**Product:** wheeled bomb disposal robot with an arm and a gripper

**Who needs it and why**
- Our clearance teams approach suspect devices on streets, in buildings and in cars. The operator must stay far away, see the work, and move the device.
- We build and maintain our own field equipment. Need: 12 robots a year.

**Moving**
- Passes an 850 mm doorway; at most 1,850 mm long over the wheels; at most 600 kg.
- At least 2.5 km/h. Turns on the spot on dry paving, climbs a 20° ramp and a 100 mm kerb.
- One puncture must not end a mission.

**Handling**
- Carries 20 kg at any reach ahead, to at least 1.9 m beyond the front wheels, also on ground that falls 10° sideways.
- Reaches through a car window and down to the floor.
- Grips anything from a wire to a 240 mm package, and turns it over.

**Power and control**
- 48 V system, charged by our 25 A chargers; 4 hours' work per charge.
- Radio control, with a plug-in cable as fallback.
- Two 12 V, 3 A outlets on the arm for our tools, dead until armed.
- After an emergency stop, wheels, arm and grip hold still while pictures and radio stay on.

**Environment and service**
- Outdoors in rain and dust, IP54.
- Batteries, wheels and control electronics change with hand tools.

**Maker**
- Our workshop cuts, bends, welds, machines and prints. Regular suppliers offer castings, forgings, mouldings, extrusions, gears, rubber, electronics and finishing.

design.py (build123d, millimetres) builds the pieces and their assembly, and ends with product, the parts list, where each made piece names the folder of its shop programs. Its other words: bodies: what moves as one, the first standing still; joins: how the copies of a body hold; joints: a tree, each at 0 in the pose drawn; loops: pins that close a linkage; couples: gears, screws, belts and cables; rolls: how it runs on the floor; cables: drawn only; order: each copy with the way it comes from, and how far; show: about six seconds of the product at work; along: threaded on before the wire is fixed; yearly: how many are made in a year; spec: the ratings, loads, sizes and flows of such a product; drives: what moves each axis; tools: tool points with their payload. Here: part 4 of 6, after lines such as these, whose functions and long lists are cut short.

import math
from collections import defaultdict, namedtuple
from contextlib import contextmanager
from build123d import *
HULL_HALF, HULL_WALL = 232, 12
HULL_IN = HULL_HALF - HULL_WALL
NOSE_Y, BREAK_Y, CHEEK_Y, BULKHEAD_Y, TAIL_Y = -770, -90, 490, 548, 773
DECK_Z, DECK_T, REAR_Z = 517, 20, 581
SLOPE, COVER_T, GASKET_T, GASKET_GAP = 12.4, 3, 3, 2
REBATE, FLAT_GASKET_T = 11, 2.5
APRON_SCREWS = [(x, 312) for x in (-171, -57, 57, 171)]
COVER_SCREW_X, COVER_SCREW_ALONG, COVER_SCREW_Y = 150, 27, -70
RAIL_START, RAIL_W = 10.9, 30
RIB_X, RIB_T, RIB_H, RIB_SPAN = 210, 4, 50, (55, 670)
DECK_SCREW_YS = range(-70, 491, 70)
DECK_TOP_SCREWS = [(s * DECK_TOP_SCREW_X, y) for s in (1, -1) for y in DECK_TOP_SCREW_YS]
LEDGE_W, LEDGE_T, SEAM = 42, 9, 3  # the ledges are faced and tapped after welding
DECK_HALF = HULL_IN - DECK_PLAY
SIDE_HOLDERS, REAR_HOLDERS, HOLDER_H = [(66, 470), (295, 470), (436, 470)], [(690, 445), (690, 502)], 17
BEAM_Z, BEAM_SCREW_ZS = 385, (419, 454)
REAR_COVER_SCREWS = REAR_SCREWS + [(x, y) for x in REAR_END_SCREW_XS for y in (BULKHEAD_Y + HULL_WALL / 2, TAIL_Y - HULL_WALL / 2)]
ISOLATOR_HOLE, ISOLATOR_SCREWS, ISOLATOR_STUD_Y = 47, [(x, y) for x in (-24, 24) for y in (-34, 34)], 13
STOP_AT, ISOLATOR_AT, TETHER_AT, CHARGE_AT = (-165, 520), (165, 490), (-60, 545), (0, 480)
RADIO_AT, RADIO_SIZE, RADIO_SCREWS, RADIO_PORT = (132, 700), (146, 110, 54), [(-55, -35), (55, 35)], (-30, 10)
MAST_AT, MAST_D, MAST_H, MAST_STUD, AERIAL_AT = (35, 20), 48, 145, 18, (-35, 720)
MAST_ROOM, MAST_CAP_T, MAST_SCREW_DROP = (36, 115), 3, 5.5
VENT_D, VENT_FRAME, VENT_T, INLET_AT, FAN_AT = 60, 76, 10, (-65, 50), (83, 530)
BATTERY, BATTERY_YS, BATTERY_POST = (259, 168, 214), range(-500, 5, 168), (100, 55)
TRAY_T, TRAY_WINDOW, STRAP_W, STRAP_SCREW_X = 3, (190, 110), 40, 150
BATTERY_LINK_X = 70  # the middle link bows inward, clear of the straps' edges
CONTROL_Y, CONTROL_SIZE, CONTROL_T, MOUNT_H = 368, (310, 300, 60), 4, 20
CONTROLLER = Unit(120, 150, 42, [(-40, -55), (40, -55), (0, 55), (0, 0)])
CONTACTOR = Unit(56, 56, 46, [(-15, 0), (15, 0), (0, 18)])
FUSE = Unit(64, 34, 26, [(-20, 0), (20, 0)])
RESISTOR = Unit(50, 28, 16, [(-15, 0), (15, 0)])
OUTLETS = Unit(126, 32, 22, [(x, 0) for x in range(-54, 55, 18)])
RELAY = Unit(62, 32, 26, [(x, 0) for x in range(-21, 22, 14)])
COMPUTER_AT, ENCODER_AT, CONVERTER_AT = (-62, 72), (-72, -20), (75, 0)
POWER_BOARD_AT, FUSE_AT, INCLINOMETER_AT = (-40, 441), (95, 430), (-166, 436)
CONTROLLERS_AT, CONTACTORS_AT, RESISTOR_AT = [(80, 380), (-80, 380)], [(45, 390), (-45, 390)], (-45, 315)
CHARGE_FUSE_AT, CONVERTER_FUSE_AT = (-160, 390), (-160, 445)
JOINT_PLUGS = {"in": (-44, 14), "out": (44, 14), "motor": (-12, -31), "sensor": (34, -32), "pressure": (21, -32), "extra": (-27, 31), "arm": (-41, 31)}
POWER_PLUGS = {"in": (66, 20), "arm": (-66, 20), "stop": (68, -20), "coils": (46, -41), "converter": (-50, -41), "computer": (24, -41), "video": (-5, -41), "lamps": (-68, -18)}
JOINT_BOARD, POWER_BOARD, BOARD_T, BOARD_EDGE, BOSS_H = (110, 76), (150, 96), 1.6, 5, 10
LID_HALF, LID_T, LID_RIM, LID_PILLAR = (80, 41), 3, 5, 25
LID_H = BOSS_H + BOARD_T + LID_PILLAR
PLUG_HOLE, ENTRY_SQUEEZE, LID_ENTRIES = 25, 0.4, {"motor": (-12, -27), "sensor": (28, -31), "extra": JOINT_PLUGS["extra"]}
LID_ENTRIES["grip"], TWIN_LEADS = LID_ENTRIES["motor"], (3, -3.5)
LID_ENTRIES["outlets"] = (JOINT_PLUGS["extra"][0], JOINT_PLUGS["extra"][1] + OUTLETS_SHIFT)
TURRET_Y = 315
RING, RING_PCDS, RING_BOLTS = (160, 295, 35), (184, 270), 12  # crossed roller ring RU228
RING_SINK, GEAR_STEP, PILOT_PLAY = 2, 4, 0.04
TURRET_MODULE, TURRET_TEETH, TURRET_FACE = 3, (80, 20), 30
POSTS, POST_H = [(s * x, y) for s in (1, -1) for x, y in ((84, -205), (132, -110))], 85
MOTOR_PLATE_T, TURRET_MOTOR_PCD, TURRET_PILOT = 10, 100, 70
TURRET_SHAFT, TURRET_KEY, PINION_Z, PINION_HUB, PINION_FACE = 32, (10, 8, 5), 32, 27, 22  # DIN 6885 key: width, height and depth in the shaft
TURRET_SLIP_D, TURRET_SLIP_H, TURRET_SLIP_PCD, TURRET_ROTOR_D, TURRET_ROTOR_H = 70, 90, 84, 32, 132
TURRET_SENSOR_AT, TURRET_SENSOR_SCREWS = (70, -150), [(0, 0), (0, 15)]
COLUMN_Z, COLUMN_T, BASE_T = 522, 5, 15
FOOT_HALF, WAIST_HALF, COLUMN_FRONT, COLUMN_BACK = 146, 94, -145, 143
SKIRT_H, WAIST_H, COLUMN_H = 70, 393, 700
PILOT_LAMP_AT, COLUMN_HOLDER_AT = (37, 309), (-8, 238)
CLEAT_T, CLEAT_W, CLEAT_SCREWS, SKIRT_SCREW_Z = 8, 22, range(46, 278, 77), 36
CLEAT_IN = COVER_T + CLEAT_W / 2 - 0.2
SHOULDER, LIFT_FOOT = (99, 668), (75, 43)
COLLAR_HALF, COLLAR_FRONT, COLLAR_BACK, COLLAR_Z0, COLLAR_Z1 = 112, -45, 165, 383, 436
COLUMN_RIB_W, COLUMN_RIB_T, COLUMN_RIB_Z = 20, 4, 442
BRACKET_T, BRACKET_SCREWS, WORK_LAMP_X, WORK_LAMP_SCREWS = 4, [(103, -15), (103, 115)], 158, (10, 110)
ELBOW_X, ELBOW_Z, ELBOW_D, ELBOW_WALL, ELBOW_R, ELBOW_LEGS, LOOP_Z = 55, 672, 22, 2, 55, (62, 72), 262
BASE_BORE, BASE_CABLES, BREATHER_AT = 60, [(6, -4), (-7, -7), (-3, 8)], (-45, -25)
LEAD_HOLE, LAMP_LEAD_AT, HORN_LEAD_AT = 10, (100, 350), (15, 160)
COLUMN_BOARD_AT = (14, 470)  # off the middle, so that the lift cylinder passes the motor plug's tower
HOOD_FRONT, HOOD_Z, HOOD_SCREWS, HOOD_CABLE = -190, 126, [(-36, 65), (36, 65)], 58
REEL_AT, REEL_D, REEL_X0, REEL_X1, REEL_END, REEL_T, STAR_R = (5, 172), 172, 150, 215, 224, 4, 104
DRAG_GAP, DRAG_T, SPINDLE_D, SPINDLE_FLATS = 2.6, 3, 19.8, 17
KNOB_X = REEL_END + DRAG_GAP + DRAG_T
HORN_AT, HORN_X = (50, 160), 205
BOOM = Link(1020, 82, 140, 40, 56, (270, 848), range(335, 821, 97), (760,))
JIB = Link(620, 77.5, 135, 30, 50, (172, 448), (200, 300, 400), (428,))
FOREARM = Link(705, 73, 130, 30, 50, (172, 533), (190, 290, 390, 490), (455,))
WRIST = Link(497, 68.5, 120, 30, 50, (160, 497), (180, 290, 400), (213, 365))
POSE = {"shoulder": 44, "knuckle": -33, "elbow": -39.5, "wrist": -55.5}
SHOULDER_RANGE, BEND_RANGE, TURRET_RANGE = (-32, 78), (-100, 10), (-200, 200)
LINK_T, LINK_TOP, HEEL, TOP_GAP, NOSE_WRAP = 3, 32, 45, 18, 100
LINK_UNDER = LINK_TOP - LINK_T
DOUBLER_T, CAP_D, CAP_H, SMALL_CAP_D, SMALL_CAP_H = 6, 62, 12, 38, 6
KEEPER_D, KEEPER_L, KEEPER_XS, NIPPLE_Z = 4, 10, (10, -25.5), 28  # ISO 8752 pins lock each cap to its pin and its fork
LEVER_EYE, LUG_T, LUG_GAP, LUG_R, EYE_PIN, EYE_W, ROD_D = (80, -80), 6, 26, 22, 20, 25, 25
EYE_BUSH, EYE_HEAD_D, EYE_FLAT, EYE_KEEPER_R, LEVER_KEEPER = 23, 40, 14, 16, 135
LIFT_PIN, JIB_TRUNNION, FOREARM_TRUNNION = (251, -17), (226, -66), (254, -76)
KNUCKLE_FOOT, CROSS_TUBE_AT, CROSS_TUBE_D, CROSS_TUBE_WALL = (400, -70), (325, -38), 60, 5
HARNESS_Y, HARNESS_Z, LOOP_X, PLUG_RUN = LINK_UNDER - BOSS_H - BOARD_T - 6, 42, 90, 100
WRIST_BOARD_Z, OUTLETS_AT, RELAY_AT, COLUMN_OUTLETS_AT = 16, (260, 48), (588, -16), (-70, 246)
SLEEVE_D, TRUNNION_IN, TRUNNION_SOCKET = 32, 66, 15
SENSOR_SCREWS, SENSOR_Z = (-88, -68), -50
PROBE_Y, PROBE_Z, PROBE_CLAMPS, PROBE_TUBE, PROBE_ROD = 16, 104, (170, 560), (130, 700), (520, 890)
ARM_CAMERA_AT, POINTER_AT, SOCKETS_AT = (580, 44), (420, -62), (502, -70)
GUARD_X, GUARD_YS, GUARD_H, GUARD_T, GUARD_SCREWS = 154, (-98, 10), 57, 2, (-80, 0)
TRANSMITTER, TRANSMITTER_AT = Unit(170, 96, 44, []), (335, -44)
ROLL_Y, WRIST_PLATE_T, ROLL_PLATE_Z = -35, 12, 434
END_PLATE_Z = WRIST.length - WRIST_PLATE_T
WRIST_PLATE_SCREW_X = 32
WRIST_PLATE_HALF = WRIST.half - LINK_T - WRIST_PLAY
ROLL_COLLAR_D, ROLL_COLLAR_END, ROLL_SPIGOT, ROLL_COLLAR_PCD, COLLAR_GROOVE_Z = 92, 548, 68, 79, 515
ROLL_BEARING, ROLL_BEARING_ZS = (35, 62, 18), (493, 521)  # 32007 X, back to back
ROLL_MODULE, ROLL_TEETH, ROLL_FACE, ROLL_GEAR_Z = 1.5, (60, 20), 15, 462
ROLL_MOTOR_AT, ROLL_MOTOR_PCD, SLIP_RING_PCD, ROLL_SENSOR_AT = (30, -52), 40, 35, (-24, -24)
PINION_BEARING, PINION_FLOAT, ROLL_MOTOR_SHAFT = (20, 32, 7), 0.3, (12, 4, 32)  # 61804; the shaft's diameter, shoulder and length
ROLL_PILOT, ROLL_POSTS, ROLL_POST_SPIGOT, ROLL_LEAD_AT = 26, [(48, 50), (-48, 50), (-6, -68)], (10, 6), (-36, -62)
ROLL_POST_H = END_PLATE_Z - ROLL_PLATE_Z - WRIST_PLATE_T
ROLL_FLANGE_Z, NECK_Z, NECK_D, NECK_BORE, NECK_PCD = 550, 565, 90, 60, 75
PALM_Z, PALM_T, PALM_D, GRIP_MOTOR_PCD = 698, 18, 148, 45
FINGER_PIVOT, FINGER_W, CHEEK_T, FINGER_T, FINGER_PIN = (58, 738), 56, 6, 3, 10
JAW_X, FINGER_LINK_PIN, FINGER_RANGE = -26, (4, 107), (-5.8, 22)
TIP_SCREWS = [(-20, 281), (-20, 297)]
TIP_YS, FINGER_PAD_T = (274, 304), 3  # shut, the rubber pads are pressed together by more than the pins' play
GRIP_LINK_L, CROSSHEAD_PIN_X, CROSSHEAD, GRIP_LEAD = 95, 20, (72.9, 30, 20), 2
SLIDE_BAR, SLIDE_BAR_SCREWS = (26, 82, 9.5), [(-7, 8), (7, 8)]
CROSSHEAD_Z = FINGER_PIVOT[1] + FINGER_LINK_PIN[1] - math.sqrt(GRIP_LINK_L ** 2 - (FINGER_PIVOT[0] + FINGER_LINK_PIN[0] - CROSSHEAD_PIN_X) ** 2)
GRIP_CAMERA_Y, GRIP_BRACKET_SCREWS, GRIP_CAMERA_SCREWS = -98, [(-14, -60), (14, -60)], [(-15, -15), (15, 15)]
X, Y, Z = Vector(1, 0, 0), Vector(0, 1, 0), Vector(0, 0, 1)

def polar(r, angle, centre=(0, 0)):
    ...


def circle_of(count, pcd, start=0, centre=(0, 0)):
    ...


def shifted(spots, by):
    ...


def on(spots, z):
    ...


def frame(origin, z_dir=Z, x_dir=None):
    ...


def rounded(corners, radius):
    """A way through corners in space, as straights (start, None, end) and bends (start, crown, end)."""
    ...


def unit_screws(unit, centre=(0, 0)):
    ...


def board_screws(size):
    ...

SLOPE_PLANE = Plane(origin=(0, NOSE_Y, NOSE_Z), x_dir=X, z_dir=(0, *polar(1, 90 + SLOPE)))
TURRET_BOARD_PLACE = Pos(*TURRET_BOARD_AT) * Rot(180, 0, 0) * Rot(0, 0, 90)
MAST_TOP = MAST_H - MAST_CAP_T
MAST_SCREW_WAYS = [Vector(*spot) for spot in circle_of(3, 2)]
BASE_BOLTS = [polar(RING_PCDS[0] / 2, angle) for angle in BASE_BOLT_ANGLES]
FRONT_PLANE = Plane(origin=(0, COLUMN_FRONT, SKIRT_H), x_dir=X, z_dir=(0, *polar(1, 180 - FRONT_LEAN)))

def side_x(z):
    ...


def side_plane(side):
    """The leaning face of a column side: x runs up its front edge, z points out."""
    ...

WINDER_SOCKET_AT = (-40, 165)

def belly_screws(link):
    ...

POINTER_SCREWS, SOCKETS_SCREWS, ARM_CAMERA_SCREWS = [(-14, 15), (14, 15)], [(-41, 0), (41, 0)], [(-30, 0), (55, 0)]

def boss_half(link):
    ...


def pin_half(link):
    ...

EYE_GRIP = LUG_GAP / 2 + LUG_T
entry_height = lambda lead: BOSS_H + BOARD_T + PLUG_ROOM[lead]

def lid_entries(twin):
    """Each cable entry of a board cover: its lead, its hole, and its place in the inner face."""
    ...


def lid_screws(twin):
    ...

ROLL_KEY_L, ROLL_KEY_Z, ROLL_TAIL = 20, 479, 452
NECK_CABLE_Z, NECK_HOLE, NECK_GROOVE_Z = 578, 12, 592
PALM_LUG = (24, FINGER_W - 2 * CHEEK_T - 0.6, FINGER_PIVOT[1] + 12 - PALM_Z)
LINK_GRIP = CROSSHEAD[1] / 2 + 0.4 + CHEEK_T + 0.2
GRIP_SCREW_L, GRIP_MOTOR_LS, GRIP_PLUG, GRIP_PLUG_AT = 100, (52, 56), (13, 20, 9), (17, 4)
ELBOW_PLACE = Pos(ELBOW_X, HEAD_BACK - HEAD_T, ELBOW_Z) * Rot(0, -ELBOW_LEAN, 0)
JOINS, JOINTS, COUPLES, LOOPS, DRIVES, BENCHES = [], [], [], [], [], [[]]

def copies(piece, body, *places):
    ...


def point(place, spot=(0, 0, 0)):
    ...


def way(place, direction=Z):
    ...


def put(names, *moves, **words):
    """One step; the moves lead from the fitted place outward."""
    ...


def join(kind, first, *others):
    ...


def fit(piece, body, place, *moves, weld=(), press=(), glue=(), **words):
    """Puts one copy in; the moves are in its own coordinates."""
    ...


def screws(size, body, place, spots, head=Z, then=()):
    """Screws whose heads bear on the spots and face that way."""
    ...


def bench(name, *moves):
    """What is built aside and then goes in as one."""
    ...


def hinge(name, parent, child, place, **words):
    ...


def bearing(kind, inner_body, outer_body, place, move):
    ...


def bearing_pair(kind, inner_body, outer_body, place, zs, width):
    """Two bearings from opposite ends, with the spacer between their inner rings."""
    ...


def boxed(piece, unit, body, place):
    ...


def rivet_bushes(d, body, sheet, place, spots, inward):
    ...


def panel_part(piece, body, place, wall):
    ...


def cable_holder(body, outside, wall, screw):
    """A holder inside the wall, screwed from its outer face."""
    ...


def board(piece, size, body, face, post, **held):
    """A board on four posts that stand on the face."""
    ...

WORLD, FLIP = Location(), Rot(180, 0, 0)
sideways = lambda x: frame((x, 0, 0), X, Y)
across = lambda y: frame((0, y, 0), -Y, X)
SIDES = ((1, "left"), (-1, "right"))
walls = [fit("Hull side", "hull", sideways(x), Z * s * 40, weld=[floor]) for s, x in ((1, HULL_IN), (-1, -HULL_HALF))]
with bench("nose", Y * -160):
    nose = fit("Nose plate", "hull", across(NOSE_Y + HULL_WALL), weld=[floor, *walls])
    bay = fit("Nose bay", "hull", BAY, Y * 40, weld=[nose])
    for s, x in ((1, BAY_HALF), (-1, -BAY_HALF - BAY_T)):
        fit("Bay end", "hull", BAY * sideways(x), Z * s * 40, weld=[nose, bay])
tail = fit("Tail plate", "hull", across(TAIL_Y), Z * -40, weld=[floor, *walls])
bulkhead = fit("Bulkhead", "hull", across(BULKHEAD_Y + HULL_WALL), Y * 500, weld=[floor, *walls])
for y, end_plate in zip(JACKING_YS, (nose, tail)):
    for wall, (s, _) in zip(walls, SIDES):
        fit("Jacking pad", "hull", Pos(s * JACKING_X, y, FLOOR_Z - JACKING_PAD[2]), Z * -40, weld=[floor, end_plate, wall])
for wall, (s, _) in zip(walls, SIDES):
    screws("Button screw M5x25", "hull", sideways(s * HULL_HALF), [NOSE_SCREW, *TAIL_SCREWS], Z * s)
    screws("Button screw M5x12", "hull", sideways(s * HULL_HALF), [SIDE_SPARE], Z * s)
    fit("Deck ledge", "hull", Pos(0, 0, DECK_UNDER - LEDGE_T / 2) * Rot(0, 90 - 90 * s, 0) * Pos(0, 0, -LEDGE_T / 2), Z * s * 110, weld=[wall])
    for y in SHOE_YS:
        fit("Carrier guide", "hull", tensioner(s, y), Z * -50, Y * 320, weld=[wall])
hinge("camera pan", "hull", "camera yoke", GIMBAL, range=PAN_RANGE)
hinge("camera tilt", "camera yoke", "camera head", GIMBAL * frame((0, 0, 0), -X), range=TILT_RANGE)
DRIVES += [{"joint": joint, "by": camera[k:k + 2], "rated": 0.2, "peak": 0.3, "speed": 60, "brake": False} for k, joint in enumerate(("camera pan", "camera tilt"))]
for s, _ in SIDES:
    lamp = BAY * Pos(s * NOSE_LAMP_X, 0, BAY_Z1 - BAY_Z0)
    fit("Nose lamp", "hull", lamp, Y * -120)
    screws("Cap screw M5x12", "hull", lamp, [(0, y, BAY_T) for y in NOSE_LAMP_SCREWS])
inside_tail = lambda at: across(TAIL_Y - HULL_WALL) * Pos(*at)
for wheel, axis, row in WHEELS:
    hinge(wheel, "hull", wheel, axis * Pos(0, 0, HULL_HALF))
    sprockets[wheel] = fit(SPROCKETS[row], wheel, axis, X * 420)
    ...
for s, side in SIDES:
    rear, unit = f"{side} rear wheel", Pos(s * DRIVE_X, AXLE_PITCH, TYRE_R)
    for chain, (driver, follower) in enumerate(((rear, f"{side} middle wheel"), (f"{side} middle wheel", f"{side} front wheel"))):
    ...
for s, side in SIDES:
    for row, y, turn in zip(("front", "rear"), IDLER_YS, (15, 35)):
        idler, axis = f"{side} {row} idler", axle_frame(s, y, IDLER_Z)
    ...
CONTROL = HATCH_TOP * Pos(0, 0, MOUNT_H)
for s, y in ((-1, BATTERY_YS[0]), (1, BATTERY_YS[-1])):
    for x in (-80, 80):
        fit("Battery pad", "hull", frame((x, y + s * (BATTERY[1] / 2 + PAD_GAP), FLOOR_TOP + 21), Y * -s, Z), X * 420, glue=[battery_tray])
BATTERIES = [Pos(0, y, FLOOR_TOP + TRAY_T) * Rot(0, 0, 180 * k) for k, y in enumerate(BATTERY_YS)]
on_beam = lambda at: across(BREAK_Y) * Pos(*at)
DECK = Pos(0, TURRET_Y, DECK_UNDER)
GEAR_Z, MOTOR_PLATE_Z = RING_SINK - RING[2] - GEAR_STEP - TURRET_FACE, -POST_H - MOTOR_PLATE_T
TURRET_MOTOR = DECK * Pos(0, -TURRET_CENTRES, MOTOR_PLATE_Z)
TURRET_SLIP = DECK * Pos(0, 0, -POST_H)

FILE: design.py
with bench("deck", Z * 420):
    deck = fit("Deck", "hull", DECK)
    bearing("Slewing", "turret", "hull", DECK * Pos(0, 0, RING_SINK - RING[2]), Z * -30)
    screws("Cap screw M10x40", "hull", DECK, on(circle_of(RING_BOLTS, RING_PCDS[1], 15), RING_SINK + 11 - RING[2]), -Z)
    fit("Turret hub", "turret", DECK * Pos(0, 0, RING_SINK), Z * 40)
    fit("Turret seal", "hull", DECK * Pos(0, 0, DECK_T - 15), Z * 40, press=[deck])
    gear = fit("Turret gear", "turret", DECK * Pos(0, 0, GEAR_Z), Z * -30)
    screws("Cap screw M10x90", "turret", DECK, on(circle_of(RING_BOLTS, RING_PCDS[0]), GEAR_Z), -Z)
    put(copies("Motor post", "hull", *[DECK * Pos(*spot, -POST_H) for spot in POSTS]), Z * -80)
    screws("Sunk screw M8x35", "hull", DECK, on(POSTS, DECK_T))
    with bench("turret drive", Z * -80):
        fit("Turret motor plate", "hull", DECK * Pos(0, 0, MOTOR_PLATE_Z))
        shaft = TURRET_MOTOR * Rot(0, 0, 180 / TURRET_TEETH[1])
        motor = copies("Turret motor", "hull", TURRET_MOTOR) + copies("Turret motor shaft", "turret pinion", shaft)
        put(motor, Z * -70)
        screws("Sunk screw M10x30", "hull", TURRET_MOTOR, on(circle_of(4, TURRET_MOTOR_PCD, 45), MOTOR_PLATE_T))
        pinion = fit("Turret pinion", "turret pinion", shaft * Pos(0, 0, PINION_Z), Z * 55)
        fit("Turret pinion washer", "turret pinion", shaft * Pos(0, 0, PINION_Z + PINION_FACE), Z * 10)
        screws("Button screw M8x16", "turret pinion", shaft, [(0, 0, PINION_Z + PINION_FACE + 2)])
        put(turret_slip := copies("Turret slip ring", "hull", TURRET_SLIP) + copies("Turret slip ring rotor", "turret", TURRET_SLIP), Z * 20)
        screws("Cap screw M4x12", "hull", TURRET_SLIP, on(circle_of(4, TURRET_SLIP_PCD, 45), 4))
        board("Joint board", JOINT_BOARD, "hull", DECK * Pos(0, 0, MOTOR_PLATE_Z) * TURRET_BOARD_PLACE, "Board pillar")
        TURRET_SENSOR = DECK * Pos(*TURRET_SENSOR_AT, -POST_H)
        fit("Turret sensor", "hull", TURRET_SENSOR, Z * 20)
        screws("Cap screw M3x10", "hull", TURRET_SENSOR, on(TURRET_SENSOR_SCREWS, 3))
    put(copies("Thick washer M8", "hull", *[DECK * Pos(*spot, MOTOR_PLATE_Z - 4) for spot in POSTS]), Z * -30)
    screws("Cap screw M8x25", "hull", DECK, on(POSTS, MOTOR_PLATE_Z - 4), -Z)
screws("Sunk screw M6x30", "hull", WORLD, on(DECK_TOP_SCREWS, DECK_Z))
for s, _ in SIDES:
    row = [(y, DECK_Z - DECK_T / 2) for y in DECK_SCREW_YS] + [(BREAK_Y + HULL_WALL / 2, z) for z in BEAM_SCREW_ZS]
    screws("Button screw M6x30", "hull", sideways(s * HULL_HALF), row, Z * s)
    shims = [sideways(DECK_HALF if s > 0 else -HULL_IN) * Pos(*spot) for spot in row]
    put(copies("Deck shim", "hull", *shims[:len(DECK_SCREW_YS)]), Z * 30)
    put(copies("Deck shim", "hull", *shims[len(DECK_SCREW_YS):]), Z * 12, Y * -40)
fit("Deck seal", "hull", Pos(0, 0, DECK_Z - SEAM), glue=[deck, bulkhead, *walls], in_place="poured")
hinge("turret", "hull", "turret", DECK, range=TURRET_RANGE)
hinge("turret pinion", "hull", "turret pinion", TURRET_MOTOR)
COUPLES.append({"follows": "turret pinion", "drive": "turret", "ratio": -TURRET_TEETH[0] / TURRET_TEETH[1], "between": [pinion, gear]})
DRIVES.append({"joint": "turret", "by": motor, "rated": 500, "peak": 900, "speed": 15, "brake": True})

# The links' frames, from the shoulder out
COLUMN = Pos(0, TURRET_Y, COLUMN_Z)
HEAD = COLUMN * frame((0, *SHOULDER), -X, Z)
AT = {"boom": HEAD * Rot(0, 0, POSE["shoulder"] - 90)}
AT["jib"] = AT["boom"] * Pos(BOOM.length, 0) * Rot(0, 0, POSE["knuckle"])
AT["forearm"] = AT["jib"] * Pos(JIB.length, 0) * Rot(0, 0, POSE["elbow"])
AT["wrist"] = AT["forearm"] * Pos(FOREARM.length, 0) * Rot(0, 0, POSE["wrist"])
ROLL = AT["wrist"] * frame((0, ROLL_Y, 0), X, -Z)
KEEPER_LUGS, RODS = {}, {"shoulder": "Long", "knuckle": "Knuckle", "elbow": "Short", "wrist": "Wrist"}
COLUMN_OUTLETS = COLUMN * frame((COLUMN_OUTLETS_AT[0], COLUMN_BACK - COLUMN_T - BOSS_H, COLUMN_OUTLETS_AT[1]), -Y, Z)
ARM_OUTLETS, ARMING = (AT["forearm"] * frame((x, LINK_UNDER - BOSS_H, z), -Y, X) for x, z in (OUTLETS_AT, RELAY_AT))


def sensor_posts(body, pivot, post, height, wall):
    for x in SENSOR_SCREWS:
        fit(post, body, pivot * frame((x, LINK_UNDER - BOSS_H + height, SENSOR_Z), -Y), Z * 12, weld=[wall])


def sensor(body, pivot):
    fit("Angle sensor", body, pivot * Pos(0, 0, SENSOR_Z), Y * -30)
    screws("Cap screw M3x10", body, pivot, [(x, LINK_UNDER - BOSS_H - 3, SENSOR_Z) for x in SENSOR_SCREWS], -Y)


def board_posts(body, face, wall):
    posts = copies("Weld boss", body, *[face * Pos(*spot) for spot in board_screws(JOINT_BOARD)])
    put(posts, way(face) * 12)
    join("weld", wall, *posts)


def joint_boards(body, wall, faces, extra):
    """The boards under their sealed cover; extra is the grommet that the accessories' leads pass."""
    twin = len(faces) > 1
    for face in faces:
        fit("Joint board", body, face * Pos(0, 0, BOSS_H), Z * 20)
        put(copies("Cover pillar", body, *[face * Pos(*spot, BOSS_H + BOARD_T) for spot in board_screws(JOINT_BOARD)]), way(face) * 12)
    kind = "Wrist board" if twin else "Board"
    entries = {"harness": "Harness entry", "motor": "Motor entry", "grip": "Grip entry", "sensor": "Twin entry" if body in ("turret", "boom") else "Lead entry", "extra": extra, "outlets": extra}
    fit(f"{kind} gasket", body, faces[0], Z * 45, glue=[wall])
    with bench(f"{body} board cover", way(faces[0]) * 45):
        cover = fit(f"{kind} cover", body, faces[0])
        for lead, _, place in lid_entries(twin):
            fit(entries[lead], body, faces[0] * place, Z * 10, press=[cover])
    screws("Cap screw M3x8", body, faces[0], on(lid_screws(twin), LID_H + LID_T))


def unit_posts(body, face, unit, wall):
    posts = copies("Weld boss M4", body, *[face * Pos(*spot, -BOSS_H) for spot in unit_screws(unit)])
    put(posts, way(face) * 12)
    join("weld", wall, *posts)


def eye_pin(body, eye, keeper):
    place = eye * Rot(0, 0, keeper)
    join("press", KEEPER_LUGS[body], *(lock := copies("Spring pin", body, place * Pos(EYE_KEEPER_R, 0, -LUG_GAP / 2 - KEEPER_L))))
    put(lock, way(eye) * -12, way(eye, Y) * -110)
    put(copies("Eye pin", body, place), way(eye) * -43, way(eye, Y) * -90)
    fit("Eye pin clip", body, eye * Pos(0, 0, EYE_GRIP + 0.3) * Rot(0, 0, 90), X * -90)


def cylinder(joint, kind, parent, child, foot, eye, pin_axis, moves, rated, peak, speed):
    """A cylinder from its foot on the parent to the eye on the child."""
    stroke = (eye - foot).normalized()
    case, rod = f"{joint} cylinder", f"{joint} rod"
    AT[case] = frame(foot, pin_axis, stroke)
    head = frame(eye, pin_axis, stroke)
    with bench(case, *moves):
        put(unit := copies(f"{kind} cylinder", case, AT[case]) + copies(f"{RODS[joint]} cylinder rod", rod, head))
        fit("Eye bush", rod, head, Z * 30, press=unit[1:])
        if kind == "Long":
            fit("Eye bush", case, AT[case], Z * 30, press=unit[:1])
    hinge(case, parent, case, AT[case])
    JOINTS.append({"name": rod, "type": "slide", "on": case, "moves": rod, "at": eye, "axis": stroke})
    LOOPS.append({"between": [rod, child], "at": eye, "axis": pin_axis})
    DRIVES.append({"joint": joint, "by": unit, "rated": rated, "peak": peak, "speed": speed, "brake": True})  # a seat valve that shuts without power stands as the brake


# The column is MIG welded. Its head, like each link's boss, fork and trunnion seats, is then reamed in line in one pass.
COLUMN_BOARD = COLUMN * frame((COLUMN_BOARD_AT[0], COLUMN_BACK - COLUMN_T, COLUMN_BOARD_AT[1]), -Y, Z)
REEL = COLUMN * frame((0, *REEL_AT), X, Y)
HORN_POST = COLUMN * frame((0, *HORN_AT), -X, Y)
LIFT = COLUMN * frame((0, *LIFT_FOOT), X, Y)
with bench("column", Z * 60):
    base = fit("Column base", "turret", COLUMN)
    KEEPER_LUGS["turret"], _ = [fit("Column lug", "turret", LIFT * Pos(0, 0, z), Y * 30, weld=[base]) for z in (LUG_GAP / 2, -EYE_GRIP)]  # reamed in line before the walls go on
    back = fit("Column back", "turret", COLUMN * across(COLUMN_BACK), Z * -30, weld=[base])
    board_posts("turret", COLUMN_BOARD, back)
    unit_posts("turret", COLUMN_OUTLETS, OUTLETS, back)
    sensor_posts("turret", HEAD, "Long weld boss", 2 * BOSS_H, back)
    flanks = [fit(f"Column {side} side", "turret", COLUMN, X * s * 30, weld=[base, back]) for s, side in SIDES]
    shelf = fit("Collar shelf", "turret", COLUMN * Pos(0, 0, COLLAR_Z1 - COLUMN_T), Y * 220, weld=[back, *flanks])
    fit("Collar band", "turret", COLUMN * Pos(0, 0, COLLAR_Z0), Y * 240, weld=[shelf])
    lid = fit("Head lid", "turret", COLUMN * Pos(0, 0, COLUMN_H - COLUMN_T), Z * 30, weld=[back])
    head = fit("Column head", "turret", COLUMN, Y * 180, weld=[lid, *flanks])
    for flank, (s, _) in zip(flanks, SIDES):
        for rib in ("Column front rib", "Column rear rib"):
            fit(rib, "turret", COLUMN * sideways(WAIST_HALF if s > 0 else -WAIST_HALF - COLUMN_RIB_T), Z * s * 30, weld=[flank])
    elbow = fit("Cable elbow", "turret", COLUMN * ELBOW_PLACE, Y * 30, weld=[head])
    fit("Reel spindle", "turret", REEL, Z * 40, weld=flanks[:1])
    fit("Horn post", "turret", HORN_POST, Z * 40, weld=flanks[1:])
screws("Cap screw M10x35", "turret", COLUMN, on(BASE_BOLTS, BASE_T))
joint_boards("turret", back, [COLUMN_BOARD], "Lead entry")
boxed("Outlet module", OUTLETS, "turret", COLUMN_OUTLETS)
on_flank = lambda y, z: COLUMN * frame((side_x(z), y, z), side_plane(1).z_dir, Y.cross(-side_plane(1).z_dir))
COLUMN_HOLDER = cable_holder("turret", on_flank(*COLUMN_HOLDER_AT), COLUMN_T, "Button screw M5x12")
fit("Pilot lamp", "turret", on_flank(*PILOT_LAMP_AT), Z * 30, glue=flanks[:1])
sensor("turret", HEAD)
fit("Breather", "turret", COLUMN * Pos(*BREATHER_AT, BASE_T), Z * 15, Y * -130)
fit("Harness grommet", "turret", COLUMN, Z * 30, press=[base, turret_slip[1]])  # it seals the slip ring's rotor, and drives it without forcing it
for s, (y, z) in ((1, LAMP_LEAD_AT), (-1, LAMP_LEAD_AT), (-1, HORN_LEAD_AT)):
    fit("Lead grommet", "turret", COLUMN * frame((s * side_x(z), y, z), side_plane(s).z_dir) * Pos(0, 0, -COLUMN_T), Z * 12, press=[flanks[s < 0]])
gland = panel_part("Cable gland", "turret", COLUMN * frame((ELBOW_X, COLUMN_BACK, LOOP_Z), Y), COLUMN_T)
fit("Conduit", "turret", COLUMN, press=[gland, elbow], in_place="threaded")  # the gland's claws hold it
panel_part("Tether socket", "turret", COLUMN * Pos(*WINDER_SOCKET_AT, COLUMN_H), COLUMN_T)
cylinder("shoulder", "Long", "turret", "boom", point(LIFT), point(AT["boom"], LIFT_PIN), X, [Z * 10, Y * -300], 2700, 3400, 5)
eye_pin("turret", LIFT * FLIP * Rot(0, 0, -90), 90)


def link_frame_welded(body, link, sides):
    """One link's weldment (MIG): top plate, posts, sides, boss, levers, doublers and sleeves. The lugs are reamed in line on the top plate, before the sides go on."""
    title, at = body.title(), AT[body]
    top = fit(f"{title} top", body, at)
    for face in link_boards(body, link):
        board_posts(body, face, top)
    if link is not WRIST:
        sensor_posts(body, at * Pos(link.length, 0), "Weld boss", BOSS_H, top)
    lugs = [fit("Boom lug" if link is BOOM else "Lever", body, at * Pos(0, 0, z), Y * -30, weld=[top]) for z in (-EYE_GRIP, LUG_GAP / 2)]
    KEEPER_LUGS[body] = lugs[0]
    if link is FOREARM:
        unit_posts(body, ARM_OUTLETS, OUTLETS, top)
        unit_posts(body, ARMING, RELAY, top)
    ties = [fit("Cross tube", body, at * Pos(*CROSS_TUBE_AT), Z * 110, weld=lugs)] if link is BOOM else []
    roots = [fit("Root doubler", body, at * Pos(0, 0, z), Y * -30, weld=[top]) for z in (LINK_T - link.half, link.half - LINK_T - DOUBLER_T)] if link is JIB else []
    cheeks = [fit(piece, body, at * Pos(0, 0, z), Z * s * 30, weld=[top, *ties]) for piece, s, z in zip(sides, (-1, 1), (-link.half, link.half - LINK_T))]
    for cheek, root in zip(cheeks, roots):
        join("weld", cheek, root)
    boss = fit(f"{title} boss", body, at, Z * 190, weld=cheeks if link is BOOM else cheeks + lugs + roots)
    for cheek, web, s in zip(cheeks, lugs, (-1, 1)):
        if link is not WRIST:
            fit("Fan doubler" if link is FOREARM else "Tailed doubler", body, at * Pos(link.length, 0, s * (link.half + DOUBLER_T / 2) - DOUBLER_T / 2), Z * s * 30, weld=[cheek])
        if link is BOOM:
            fit("Lift sleeve", body, at * frame((*LIFT_PIN, s * LUG_GAP / 2), Z * s), Z * 80, weld=[cheek, web])
        elif link is not WRIST:
            seats.append(fit("Trunnion boss", body, trunnion(body, s) * Pos(0, 0, TRUNNION_IN), Z * 30, weld=[cheek]))
    if link in (BOOM, FOREARM):
        fit(f"{title} rail", body, at * frame((0, LINK_TOP, 0), Y, X), Z * 30, weld=[top])
    return boss


link_boards = lambda body, link: [AT[body] * frame((x, LINK_UNDER, WRIST_BOARD_Z * (link is WRIST)), -Y, X) for x in link.boards]
harness_start = lambda link: Vector(2 * LOOP_X, HARNESS_Y, JOINT_PLUGS["in"][1]) if link is FOREARM else Vector(LOOP_X, HARNESS_Y, HARNESS_Z)
trunnion = lambda body, s: AT[body] * frame((*(JIB_TRUNNION if body == "jib" else FOREARM_TRUNNION), 0), Z * s)
ARM = [("shoulder", "turret", "boom", BOOM, ["Boom side"] * 2), ("knuckle", "boom", "jib", JIB, ["Jib side"] * 2),
       ("elbow", "jib", "forearm", FOREARM, ["Forearm left side", "Forearm right side"]), ("wrist", "forearm", "wrist", WRIST, ["Wrist left side", "Wrist right side"])]
PIVOT = {joint: HEAD if link is BOOM else AT[body] * Rot(0, 0, -POSE[joint]) for joint, _, body, link, _ in ARM}
for k, (joint, parent, body, link, sides) in enumerate(ARM):
    at, seats, size = AT[body], [], "Shoulder" if link is BOOM else "Link"
    hinge(joint, parent, body, at, range=[limit - POSE[joint] for limit in (SHOULDER_RANGE if link is BOOM else BEND_RANGE)])
    with bench(body, way(AT[f"{joint} cylinder"], X) * 260):
        boss = link_frame_welded(body, link, sides)
        for s in (1, -1):
            fit(f"{size} bush", body, at * frame((0, 0, s * boss_half(link)), Z * s), Z * 45, press=[boss])
        fit("Grease nipple", body, at * frame((0, -link.boss / 2, NIPPLE_Z), -Y), Z * 120)
        if link is FOREARM:
            rivet_bushes(4, body, "Forearm left side-1", at, on(shifted(POINTER_SCREWS, POINTER_AT) + shifted(SOCKETS_SCREWS, SOCKETS_AT), -link.half), Z)
            rivet_bushes(5, body, "Forearm right side-1", at, [(x, PROBE_Y, link.half) for x in PROBE_CLAMPS], -Z)
            rivet_bushes(5, body, "Forearm top-1", at, [(x, LINK_TOP, z) for x, z in shifted(ARM_CAMERA_SCREWS, ARM_CAMERA_AT)], -Y)
        if link is WRIST:
            rivet_bushes(4, body, "Wrist left side-1", at, on(unit_screws(TRANSMITTER, TRANSMITTER_AT), -link.half), Z)
            rivet_bushes(5, body, "Wrist left side-1", at, [(GUARD_X + 8, y, -link.half) for y in GUARD_SCREWS], Z)
        start, end = harness_start(link), Vector(link.boards[0] - PLUG_RUN, HARNESS_Y, JOINT_PLUGS["in"][1])
        for share in {"boom": (0.12, 0.8), "wrist": ()}.get(body, (0.4,)):
            fit("Cable clip", body, at * frame(start + (end - start) * share, end - start, Y.cross(end - start)), Y * -170, glue=[f"{body.title()} top-1"])
        fit(f"{size} magnet arc", body, at * Pos(0, 0, SENSOR_Z), Vector(*polar(30, 282)), glue=[boss])
        joint_boards(body, f"{body.title()} top-1", link_boards(body, link), {"forearm": "Twin entry", "wrist": "Lead entry"}.get(body, "Blank entry"))
        if link is FOREARM:
            boxed("Outlet module", OUTLETS, body, ARM_OUTLETS)
            boxed("Arming relay", RELAY, body, ARMING)
        if link is not WRIST:
            sensor(body, at * Pos(link.length, 0))
            next_joint, _, child, *_ = ARM[k + 1]
            eye, drop = point(AT[child], LEVER_EYE), [way(at, -Y) * 190]
            if link is BOOM:
                cylinder(next_joint, "Long", body, child, point(at, KNUCKLE_FOOT), eye, -X, drop, 1350, 1500, 8)
                eye_pin(body, at * Pos(*KNUCKLE_FOOT), 90)
            else:
                for seat, s in zip(seats, (-1, 1)):
                    fit("Trunnion bush", body, trunnion(body, s) * Pos(0, 0, TRUNNION_IN + 1), Z * 20, press=[seat])
                cylinder(next_joint, "Short", body, child, point(trunnion(body, 1)), eye, -X, drop, 850, 950, 8)
                for s in (1, -1):
                    fit("Trunnion pin", f"{next_joint} cylinder", trunnion(body, s), Z * 40)
                    screws("Sunk screw M8x50", f"{next_joint} cylinder", trunnion(body, s), [(0, 0, JIB.half + 0.5 + SMALL_CAP_H)])
    fit(f"{joint.title()} pin", parent, PIVOT[joint], Z * -220)
    for s in (1, -1):
        cap = PIVOT[joint] * frame((0, 0, s * pin_half(link)), Z * s, X)
        put(keepers := copies("Spring pin", parent, *[cap * Pos(x, 0, -KEEPER_L / 2) for x in KEEPER_XS]), way(cap) * 10)
        fit("Pivot cap", parent, cap, Z * 20, press=keepers)
        screws("Sunk screw M10x30", parent, cap, [(0, 0, CAP_H)])
    if link is BOOM:
        fit("Lift pin", body, at * Pos(*LIFT_PIN), Z * 180)
        for s in (1, -1):
            cap = at * frame((*LIFT_PIN, s * BOOM.half), Z * s)
            fit("Small cap", body, cap, Z * 20)
            screws("Sunk screw M8x20", body, cap, [(0, 0, SMALL_CAP_H)])
    else:
        eye_pin(body, at * Pos(*LEVER_EYE), LEVER_KEEPER)

# Roll drive, roll bearings and gripper are built as one hand, and the gears are meshed in the open.
ROLL_MOTOR = ROLL * Pos(*ROLL_MOTOR_AT, ROLL_PLATE_Z)
MESH_ANGLE = math.degrees(math.atan2(ROLL_MOTOR_AT[1], ROLL_MOTOR_AT[0]))
ROLL_RATIO = ROLL_TEETH[0] / ROLL_TEETH[1]
plate_screws = lambda z: [(s * WRIST_PLATE_SCREW_X, LINK_TOP - ROLL_Y, z + WRIST_PLATE_T / 2) for s in (1, -1)]
PALM = ROLL * Pos(0, 0, PALM_Z)


def clevis_pin(piece, body, place, grip):
    fit(piece, body, place, Z * -70)
    fit("Finger pin clip", body, place * Pos(0, 0, grip + 0.2) * Rot(0, 0, -90), X * -12)


def roll_post_screws(z, s):
    put(copies("Thick washer M6", "wrist", *[ROLL * frame((*spot, z), Z * s) for spot in ROLL_POSTS]), way(ROLL) * s * 10)
    screws("Button screw M6x20", "wrist", ROLL, on(ROLL_POSTS, z + s * 3), Z * s)

with bench("hand", way(ROLL, -Y) * 170):
    with bench("roll collar"):
        collar = fit("Roll collar", "wrist", ROLL)
        end_plate = fit("Wrist end plate", "wrist", ROLL * Pos(0, 0, END_PLATE_Z), Z * -20)
        join("press", end_plate, bearing("Pinion bearing", "roll pinion", "wrist", ROLL * Pos(*ROLL_MOTOR_AT, END_PLATE_Z), Z * -15)[1])
        screws("Cap screw M5x25", "wrist", ROLL, on(circle_of(6, ROLL_COLLAR_PCD, 30), END_PLATE_Z), -Z)
        pairs = bearing_pair("Roll", "gripper", "wrist", ROLL, ROLL_BEARING_ZS, ROLL_BEARING[2])
        fit("Roll seal", "wrist", ROLL * Pos(0, 0, ROLL_COLLAR_END - 7.5), Z * 20, press=[collar])
        join("press", collar, *[outer for _, outer in pairs])
        put(copies("Roll post", "wrist", *[ROLL * Pos(*spot, END_PLATE_Z - ROLL_POST_H) for spot in ROLL_POSTS]), way(ROLL) * -15)
        roll_post_screws(WRIST.length, 1)
    with bench("neck", way(ROLL) * 110):
        fit("Roll shaft", "gripper", ROLL, press=[inner for inner, _ in pairs])
        fit("Neck", "gripper", ROLL, Z * 20, glue=["Roll shaft-1"])  # flange sealant; the screws hold it
        screws("Sunk screw M5x25", "gripper", ROLL, on(circle_of(6, NECK_PCD), ROLL_FLANGE_Z), -Z)
    fit("Roll key", "gripper", ROLL * Pos(ROLL_BEARING[0] / 2 - 4, 0, ROLL_KEY_Z), X * 6, Z * -40)
    gear = fit("Roll gear", "gripper", ROLL * Pos(0, 0, ROLL_GEAR_Z), Z * -45)
    fit("Roll locknut", "gripper", ROLL * Pos(0, 0, ROLL_GEAR_Z - 8), Z * -20)
    fit("Slip ring coupling", "gripper", ROLL * Pos(0, 0, ROLL_TAIL + 1), Z * -20, press=["Roll shaft-1", "Slip ring rotor-1"])  # the rotor floats in it, and pulls out
    with bench("roll drive", way(ROLL) * -60):
        motor_plate = fit("Roll motor plate", "wrist", ROLL * Pos(0, 0, ROLL_PLATE_Z))
        inner, outer = bearing("Pinion bearing", "roll pinion", "wrist", ROLL_MOTOR * Pos(0, 0, WRIST_PLATE_T - PINION_BEARING[2]), Z * 15)
        join("press", motor_plate, outer)
        shaft = ROLL_MOTOR * Rot(0, 0, MESH_ANGLE * (1 + ROLL_RATIO) + 180 - 180 / ROLL_TEETH[1])
        motor = copies("Roll motor", "wrist", ROLL_MOTOR) + copies("Roll motor shaft", "roll pinion", shaft)
        put(motor, way(ROLL) * -60)
        screws("Cap screw M4x20", "wrist", ROLL_MOTOR, on(circle_of(4, ROLL_MOTOR_PCD, 45), WRIST_PLATE_T))
        pinion = fit("Roll pinion", "roll pinion", shaft * Pos(0, 0, ROLL_GEAR_Z - ROLL_PLATE_Z), Z * 40, press=[inner])
        fit("Roll sensor", "wrist", ROLL * Pos(*ROLL_SENSOR_AT, ROLL_GEAR_Z - 1), Z * -40)
        slip_ring = ROLL * Pos(0, 0, ROLL_PLATE_Z)
        put(copies("Slip ring", "wrist", slip_ring) + copies("Slip ring rotor", "gripper", slip_ring), way(ROLL) * -50)
        screws("Cap screw M4x12", "wrist", slip_ring, on(circle_of(3, SLIP_RING_PCD, 10), -3), -Z)
    roll_post_screws(ROLL_PLATE_Z, -1)
    for sheet, z, s in (("Roll motor plate-1", ROLL_PLATE_Z + WRIST_PLATE_T, -1), ("Wrist end plate-1", END_PLATE_Z, 1)):
        fit("Plate grommet", "wrist", ROLL * frame((*ROLL_LEAD_AT, z), Z * s), Z * 20, press=[sheet])
    fit("Neck grommet", "gripper", ROLL * frame((0, NECK_BORE / 2 + 2, NECK_CABLE_Z), Y), Z * 20, press=["Neck-1"])
    with bench("palm", way(ROLL) * 130):
        palm = fit("Palm", "gripper", PALM, glue=["Neck-1"])  # flange sealant; the screws hold it
        fit("Grip seal", "gripper", PALM * Pos(0, 0, PALM_T - 7.5), Z * 20, press=[palm])  # runs on the screw's plain shank
        grip_motor = copies("Grip motor", "gripper", PALM) + copies("Grip screw", "grip screw", PALM)
        put(grip_motor, way(ROLL) * -120)
        join("glue", palm, grip_motor[0])  # flange sealant; the screws hold it
        screws("Cap screw M5x30", "gripper", PALM, on(circle_of(4, GRIP_MOTOR_PCD, 45), PALM_T))
    screws("Cap screw M5x30", "gripper", PALM, on(circle_of(6, NECK_PCD, 30), PALM_T))
    for s, _ in SIDES:
        lug_face = PALM * frame((s * (FINGER_PIVOT[0] - PALM_LUG[0] / 2), 0, PALM_T), X * -s, Y * -s)
        fit("Slide bar", "gripper", lug_face, Y * 60)
        screws("Sunk screw M5x30", "gripper", lug_face, on(SLIDE_BAR_SCREWS, -PALM_LUG[0]), -Z)
    crosshead = fit("Crosshead", "crosshead", ROLL * Pos(0, 0, CROSSHEAD_Z), Z * 70)
    fit("Large washer M8", "grip screw", PALM * Pos(0, 0, GRIP_SCREW_L), Z * 10)  # stops the crosshead just beyond its range
    screws("Button screw M8x16", "grip screw", PALM, [(0, 0, GRIP_SCREW_L + 2)])
    for s, side in SIDES:
        finger, links = f"{side} finger", f"{side} grip links"
        jaw = ROLL * frame((0, 0, 0), Y * -s, X * s)
        knuckle, cross_pin = jaw * Pos(*FINGER_PIVOT), jaw * Pos(CROSSHEAD_PIN_X, CROSSHEAD_Z)
        link_pin = knuckle * Pos(*FINGER_LINK_PIN)
        link_place = frame(point(cross_pin), way(jaw), point(link_pin) - point(cross_pin))
        for out in (1, -1):
            fit("Grip link", links, link_place * Pos(0, 0, out * (LINK_GRIP - 0.2 - CHEEK_T / 2) - CHEEK_T / 2), Z * out * 20)
        clevis_pin("Crosshead pin", links, cross_pin, LINK_GRIP)
        with bench(finger, way(jaw, X) * 70):
            finger_back = fit("Finger back", finger, knuckle)
            for out in (1, -1):
                fit("Finger cheek", finger, knuckle * Pos(0, 0, out * (FINGER_W - CHEEK_T) / 2 - CHEEK_T / 2), Z * out * 20, weld=[finger_back])
            jaw_tip = fit("Finger tip", finger, knuckle, X * -20)
            fit("Finger pad", finger, knuckle * frame((JAW_X, sum(TIP_YS) / 2, 0), -X, Y), Z * 10, glue=[jaw_tip])
            for out in (1, -1):
                screws("Button screw M4x12", finger, knuckle, on(TIP_SCREWS, out * FINGER_W / 2), Z * out)
        clevis_pin("Finger pin", finger, knuckle, FINGER_W / 2)
        clevis_pin("Finger pin", links, link_pin, FINGER_W / 2)
        hinge(finger, "gripper", finger, knuckle * FLIP)
        hinge(links, "crosshead", links, cross_pin)
        LOOPS.append({"between": [links, finger], "at": point(link_pin), "axis": way(jaw)})
    GRIP_CAMERA = PALM * Pos(0, GRIP_CAMERA_Y, -COVER_T)
    with bench("grip camera", way(ROLL, -Y) * 40):
        fit("Grip camera bracket", "gripper", PALM * Pos(0, 0, -COVER_T))
        fit("Grip camera", "gripper", GRIP_CAMERA, Z * -40)
        screws("Cap screw M3x10", "gripper", GRIP_CAMERA, on(GRIP_CAMERA_SCREWS, COVER_T))
    screws("Button screw M4x10", "gripper", PALM, on(GRIP_BRACKET_SCREWS, -COVER_T), -Z, [way(PALM) * -90])
screws("Button screw M5x12", "wrist", ROLL, plate_screws(ROLL_PLATE_Z) + plate_screws(END_PLATE_Z), Y)
put(copies("Shim ring", "wrist", *[AT["wrist"] * frame((END_PLATE_Z + WRIST_PLATE_T / 2, y, s * WRIST_PLATE_HALF), Z * s) for s in (1, -1) for y in GUARD_SCREWS]), way(ROLL) * 20)


def crosshead_travel(angle):
    pin = Vector(*FINGER_PIVOT) + Vector(*FINGER_LINK_PIN).rotate(Axis.Z, -angle)
    return pin.Y - math.sqrt(GRIP_LINK_L ** 2 - (pin.X - CROSSHEAD_PIN_X) ** 2) - CROSSHEAD_Z


hinge("wrist roll", "wrist", "gripper", ROLL * Pos(0, 0, ROLL_COLLAR_END))
hinge("roll pinion", "wrist", "roll pinion", ROLL_MOTOR)
hinge("grip screw", "gripper", "grip screw", PALM)
JOINTS.append({"name": "grip", "type": "slide", "on": "gripper", "moves": "crosshead", "at": point(ROLL, (0, 0, CROSSHEAD_Z)), "axis": way(ROLL), "range": [crosshead_travel(a) for a in FINGER_RANGE]})
COUPLES += [{"follows": "roll pinion", "drive": "wrist roll", "ratio": -ROLL_RATIO, "between": [pinion, gear]},
            {"follows": "grip screw", "drive": "grip", "ratio": -360 / GRIP_LEAD, "between": [grip_motor[1], crosshead]}]
DRIVES += [{"joint": "wrist roll", "by": motor, "rated": 60, "peak": 90, "speed": 40, "brake": True},
           {"joint": "grip", "by": grip_motor, "rated": 8000, "peak": 11000, "speed": 1.5, "brake": False}]  # its screw locks itself

# Bellies, the column's cover, and the fittings outside
for _, _, body, link, _ in ARM:
    with bench(f"{body} belly", way(AT[body], -Y) * 35):
        belly = fit(f"{body.title()} belly", body, AT[body])
        for s in (1, -1):
            rivet_bushes(5, body, belly, AT[body], on(belly_screws(link), s * (link.half - LINK_T)), Z * -s)
    for s in (1, -1):
        screws("Button screw M5x10", body, AT[body], on(belly_screws(link), s * link.half), Z * s)
FRONT = COLUMN * FRONT_PLANE.location
CLEATS = [(piece, place, row) for s, _ in SIDES for piece, place, row in (
    ("Long cleat", COLUMN * side_plane(s).location * Pos(0, -s * CLEAT_IN), CLEAT_SCREWS),
    ("Short cleat", COLUMN * frame((s * FOOT_HALF, COLUMN_FRONT + COVER_T + CLEAT_W / 2, 0), X * s, Z), [SKIRT_SCREW_Z]))]
with bench("column cover", Y * -150):
    cover = fit("Column cover", "turret", COLUMN)
    for piece, place, _ in CLEATS:
        join("weld", cover, *(cleat := copies(piece, "turret", place * Pos(0, 0, -COLUMN_T - CLEAT_T))))
        put(cleat, Y * 30)
    fit("Cover grommet", "turret", FRONT * Pos(0, HOOD_CABLE, -COVER_T), Z * 12, press=[cover])
    with bench("camera hood", Y * -40):
        hood = fit("Camera hood", "turret", COLUMN)
        for spot in HOOD_SCREWS:
            fit("Insert M4", "turret", FRONT * Pos(*spot) * FLIP, Z * 15, press=[hood])
        fit("Column camera", "turret", COLUMN * frame((0, HOOD_FRONT + 6, HOOD_Z), -Y, X), Z * -80, glue=[hood])
    screws("Button screw M4x10", "turret", FRONT, on(HOOD_SCREWS, -COVER_T), -Z)
for _, place, row in CLEATS:
    screws("Button screw M5x12", "turret", place, [(x, 0, 0) for x in row])
for s, _ in SIDES:
    bracket, lamp = COLUMN * Pos(0, 0, COLLAR_Z1 + BRACKET_T / 2), COLUMN * Pos(s * WORK_LAMP_X, 0, COLLAR_Z1)
    fit("Lamp bracket", "turret", bracket * Rot(0, 90 - 90 * s, 0) * Pos(0, 0, -BRACKET_T / 2), X * 30)
    screws("Button screw M5x10", "turret", bracket, [(s * x, y, BRACKET_T / 2) for x, y in BRACKET_SCREWS])
    fit("Work lamp", "turret", lamp, Z * -20)
    screws("Button screw M5x12", "turret", lamp, [(0, y, BRACKET_T) for y in WORK_LAMP_SCREWS])
HORN = COLUMN * frame((-HORN_X, *HORN_AT), -Y, X)
fit("Horn", "turret", HORN, X * -30)
screws("Cap screw M8x20", "turret", HORN_POST, [(0, 0, HORN_X + 3)])
with bench("reel", X * 130):
    reel_hub = fit("Reel hub", "reel", REEL)
    for x, out in ((REEL_X0, -20), (REEL_X1 - REEL_T, 40)):
        fit("Reel flange", "reel", REEL * Pos(0, 0, x), Z * out, weld=[reel_hub])
    join("linked", reel_hub, fit("Line", "reel", REEL * Pos(0, 0, REEL_X0 + REEL_T), in_place="wound"))
brake = fit("Reel washer", "turret", REEL * Pos(0, 0, REEL_END), Z * 40)
fit("Drag washer", "turret", REEL * Pos(0, 0, REEL_END + DRAG_GAP), Z * 40)
with bench("star knob", X * 40):
    knob = fit("Reel knob", "turret", REEL * Pos(0, 0, KNOB_X))
    fit("Reel star", "turret", REEL * Pos(0, 0, KNOB_X + 2) * Rot(0, 0, 105), Z * -20, weld=[knob])
hinge("reel", "turret", "reel", REEL * Pos(0, 0, REEL_X0), holds_by=[brake, reel_hub])

left_face = lambda body, link, at: AT[body] * Pos(*at, -link.half) * Rot(0, 180, 0)
ARM_CAMERA = AT["forearm"] * frame((ARM_CAMERA_AT[0], LINK_TOP, ARM_CAMERA_AT[1]), Y, X)
fit("Arm camera", "forearm", ARM_CAMERA, Z * 20)
screws("Button screw M5x12", "forearm", ARM_CAMERA, on(ARM_CAMERA_SCREWS, 4))
for piece, at, spots in (("Laser pointer", POINTER_AT, POINTER_SCREWS), ("Tool sockets", SOCKETS_AT, SOCKETS_SCREWS)):
    fit(piece, "forearm", left_face("forearm", FOREARM, at), Z * 20)
    screws("Button screw M4x10", "forearm", left_face("forearm", FOREARM, at), on(spots, 3))
PROBE = AT["forearm"] * frame((0, PROBE_Y, PROBE_Z), X, Y)
with bench("probe", X * -40):
    tube = fit("Probe tube", "forearm", PROBE)
    for x, out in zip(PROBE_CLAMPS, (-60, 160)):
        fit("Probe clamp", "forearm", PROBE * Pos(0, 0, x), Z * out)
    rod = fit("Probe rod", "forearm", PROBE, Z * 190)
    fit("Probe tube plug", "forearm", PROBE * Pos(0, 0, PROBE_TUBE[0]) * FLIP, Z * 20, press=[tube])
    fit("Probe rod plug", "forearm", PROBE * Pos(0, 0, PROBE_ROD[1]), Z * 20, press=[rod])
screws("Cap screw M5x60", "forearm", PROBE, [(0, 19, x) for x in PROBE_CLAMPS], Y)
boxed("Video transmitter", TRANSMITTER, "wrist", left_face("wrist", WRIST, TRANSMITTER_AT))
GUARD = AT["wrist"] * Pos(0, 0, -WRIST.half) * FLIP
fit("Wrist guard", "wrist", GUARD, Z * 70)
screws("Button screw M5x10", "wrist", GUARD, [(GUARD_X + 8, -y, GUARD_T) for y in GUARD_SCREWS])
screws("Button screw M5x16", "wrist", GUARD, [(END_PLATE_Z + WRIST_PLATE_T / 2, -y, GUARD_T) for y in GUARD_SCREWS])
screws("Button screw M5x12", "wrist", AT["wrist"], [(END_PLATE_Z + WRIST_PLATE_T / 2, y, WRIST.half) for y in GUARD_SCREWS])

# The hull's covers and the blank marking plates
REAR = Pos(0, 0, REAR_Z + GASKET_GAP + COVER_T)
RADIO = REAR * Pos(*RADIO_AT)
MAST = RADIO * Pos(*MAST_AT, RADIO_SIZE[2])
fit("Rear gasket", "hull", Pos(0, 0, REAR_Z), Z * 20, glue=[tail])
with bench("rear cover", Z * 30, Y * 260):
    fit("Rear cover", "hull", REAR * Pos(0, 0, -COVER_T))
    fit("Radio", "hull", RADIO, Z * 20)
    screws("Cap screw M5x12", "hull", RADIO, on(RADIO_SCREWS, -COVER_T), -Z)
    panel_part("Video aerial", "hull", REAR * Pos(*AERIAL_AT), COVER_T)
screws("Button screw M5x16", "hull", REAR, REAR_COVER_SCREWS)
fit("Mast", "hull", MAST, Z * 35)
with bench("whip", Z * 40):
    fit("Mast cap", "hull", MAST * Pos(0, 0, MAST_TOP))
    put(copies("Whip base", "hull", MAST * Pos(0, 0, MAST_H)) + copies("Whip", "hull", MAST * Pos(0, 0, MAST_H + 22)), Z * 35)
for out in MAST_SCREW_WAYS:
    screws("Set screw M5x6", "hull", MAST * Pos(0, 0, MAST_TOP - MAST_SCREW_DROP), [out * (MAST_D / 2 - 0.1)], out)
for wall, (s, _) in zip(walls, SIDES):
    fit("Cover gasket", "hull", SLOPE_PLANE.location * Pos(s * (HULL_HALF - HULL_WALL / 2), 0, -GASKET_GAP), Z * 20, glue=[wall])
fit("Cross gasket", "hull", SLOPE_PLANE.location * Pos(0, RAIL_START + RAIL_W - REBATE / 2, -GASKET_GAP), Z * 20, glue=["Cover rail-1"])
fit("Cross gasket", "hull", Pos(0, BREAK_Y + REBATE / 2, DECK_Z - GASKET_GAP), Z * 20, glue=[deck])
with bench("front cover", Z * 110):
    bonnet = fit("Front cover", "hull", WORLD)
    for x in (RIB_X, -RIB_X - RIB_T):
        fit("Cover rib", "hull", SLOPE_PLANE.location * sideways(x), Y * -20, weld=[bonnet])
screws("Button screw M5x12", "hull", across(NOSE_Y - COVER_T), APRON_SCREWS)
screws("Button screw M5x12", "hull", SLOPE_PLANE.location, [(s * COVER_SCREW_X, COVER_SCREW_ALONG, COVER_T) for s, _ in SIDES])
screws("Button screw M5x12", "hull", WORLD, [(s * COVER_SCREW_X, COVER_SCREW_Y, DECK_Z + COVER_T) for s, _ in SIDES])
fit("Long marking plate", "hull", SLOPE_PLANE.location * Pos(0, 135, COVER_T), Z * 20, glue=[bonnet])
for wall, boom_side, (s, _) in zip(walls, ("Boom side-1", "Boom side-2"), SIDES):
    fit("Short marking plate", "hull", frame((s * HULL_HALF, 372, 426), X * s, Y), Z * 20, glue=[wall])
    fit("Type plate", "hull", frame((s * HULL_HALF, -268, 438), X * s, (0, *polar(1, SLOPE))), Z * 20, glue=[wall])
    fit("Long marking plate", "boom", AT["boom"] * frame((540, -60, -s * BOOM.half), Z * -s, X), Z * 20, glue=[boom_side])

# ---------------------------------------------------------------- cables
CABLES = []
RED, BLACK, GREY = "red rubber", "black rubber", "light grey rubber"


def run(body, place, *corners):
    return [(body, point(place, corner)) for corner in corners]


def cable(d, finish, *runs):
    """A cable through the runs' corners, bent to a little over three diameters."""
    bodies, corners = zip(*[corner for corners in runs for corner in corners])
    through = []
    for k, (start, crown, end) in enumerate(rounded(corners, 3.4 * d)):
        heading = (end - start).normalized()
        if crown is None:
            through += [[bodies[k // 2], start, heading], [bodies[k // 2 + 1], end, heading]]
    CABLES.append({"d": d, "finish": finish, "through": through})


hull = lambda *corners: run("hull", WORLD, *corners)
column = lambda *corners: run("turret", COLUMN, *corners)
lug = lambda place, unit, k: run("hull", place, (*unit.terminals[k], unit.height + 9))
socket = lambda place, unit, k, out=30: run("hull", place, *[(*unit.terminals[k], unit.height + 5 + z) for z in (0, out)])
plug = lambda body, face, at, out=30: run(body, face, *[(*at, BOSS_H + BOARD_T + z) for z in (1, out)])
entry = lambda body, face, lead, out, x=0: run(body, face * Pos(x, 0), *[(*LID_ENTRIES[lead], z) for z in (BOSS_H + BOARD_T + 1, entry_height(lead) + LID_T + out)])
outlets_feed = lambda body, face, out, x=0: run(body, face * Pos(x, 0), (*JOINT_PLUGS["extra"], BOSS_H + BOARD_T + 1), (*LID_ENTRIES["outlets"], LID_H)) + entry(body, face, "outlets", out, x)[1:]
outlet = lambda body, place, unit, k, out=18: [(body, spot) for _, spot in socket(place, unit, k, out)]
bus = lambda body, face, end: run(body, face, *[(x, JOINT_PLUGS[end][1], LINK_UNDER - HARNESS_Y) for x in (JOINT_PLUGS[end][0], math.copysign(PLUG_RUN, JOINT_PLUGS[end][0]))])
post = lambda k, pole: run("hull", BATTERIES[k], (-pole * BATTERY_POST[0], BATTERY_POST[1], BATTERY[2] + 12))
behind_tail = lambda at, depth, out=30: hull(*[(at[0], TAIL_Y - depth - y, at[1]) for y in (0, out)])
resistor, charge_fuse, converter_fuse, first_contactor, second_contactor = map(inside_tail, (RESISTOR_AT, CHARGE_FUSE_AT, CONVERTER_FUSE_AT, *CONTACTORS_AT))
fuse, inclinometer = map(on_beam, (FUSE_AT, INCLINOMETER_AT))
left_controller, right_controller = (across(BULKHEAD_Y) * Pos(*at) for at in CONTROLLERS_AT)
computer, encoder, converter = (CONTROL * Pos(*at, CONTROL_T) for at in (COMPUTER_AT, ENCODER_AT, CONVERTER_AT))
power = lambda name, out=60: plug("hull", on_beam(POWER_BOARD_AT), POWER_PLUGS[name], out)
under_beam = lambda x: hull((x, BREAK_Y - 75, BEAM_Z - 17), (x, 100, BEAM_Z - 17))
along_wall = lambda s: hull((s * 195, BREAK_Y - 40, BEAM_Z - 20), (s * 195, -25, BEAM_Z - 20), *[(s * (HULL_IN - HOLDER_H), y, SIDE_HOLDERS[0][1]) for y in (10, 480)])
up_wall = lambda s: hull(*[(s * (HULL_IN - HOLDER_H), REAR_HOLDERS[0][0], z) for z in (330, 548)])
turret_board = DECK * Pos(0, 0, MOTOR_PLATE_Z) * TURRET_BOARD_PLACE
battery_stud, load_stud = (hull((ISOLATOR_AT[0], TAIL_Y - 49, ISOLATOR_AT[1] + s * ISOLATOR_STUD_Y)) for s in (1, -1))

# Battery circuit, 25 mm2
past_straps = hull(*[(BATTERY_LINK_X, y + s * STRAP_W / 2, post(1, 1)[0][1].Z) for y, s in zip(BATTERY_YS[1:3], (-1, 1))])
for k in range(3):
    cable(9, RED, post(k, 1), past_straps * (k == 1), post(k + 1, -1))
cable(9, RED, post(3, 1), hull((55, -125, 362)), lug(fuse, FUSE, 0))
cable(9, RED, lug(fuse, FUSE, 1), along_wall(1), hull((185, 485, 330), (185, 620, 330)), up_wall(1), hull((146, 724, 548)), battery_stud)
cable(9, RED, load_stud, hull((60, 706, 477)), lug(first_contactor, CONTACTOR, 1))
for k in (0, 1):
    cable(3, RED, lug(second_contactor, CONTACTOR, k), socket(resistor, RESISTOR, k, 34)[::-1])
cable(9, RED, lug(first_contactor, CONTACTOR, 0), lug(second_contactor, CONTACTOR, 1))
cable(9, RED, lug(second_contactor, CONTACTOR, 0), hull((-60, 706, 335), (0, 706, 290), (0, 640, 266), (0, 480, 266)), lug(left_controller, CONTROLLER, 0))
cable(9, RED, lug(left_controller, CONTROLLER, 0), lug(right_controller, CONTROLLER, 1))
cable(9, BLACK, post(0, -1), hull((0, -400, 362), (-150, -260, 362)), along_wall(-1), hull((-185, 440, 370)), socket(right_controller, CONTROLLER, 0, 65)[::-1])
cable(9, BLACK, lug(right_controller, CONTROLLER, 0), hull((-120, 490, 275), (-60, 440, 290), (60, 440, 290), (120, 490, 275)), lug(left_controller, CONTROLLER, 1))
# Charging, 16 mm2
cable(7, RED, behind_tail(CHARGE_AT, 25), hull((-95, 712, 430)), lug(charge_fuse, FUSE, 1))
cable(7, RED, lug(charge_fuse, FUSE, 0), hull((-180, 726, 345), (195, 726, 345), (200, 724, 503)), battery_stud)
cable(4, GREY, behind_tail(CHARGE_AT, 25, 20), behind_tail((FAN_AT[0] - 29, FAN_AT[1]), 30, 18)[::-1])
cable(7, BLACK, behind_tail(CHARGE_AT, 25, 42), hull((-172, 704, 480), (-172, 590, 468), (-172, 470, 468), (-150, 470, 340)), lug(right_controller, CONTROLLER, 0))
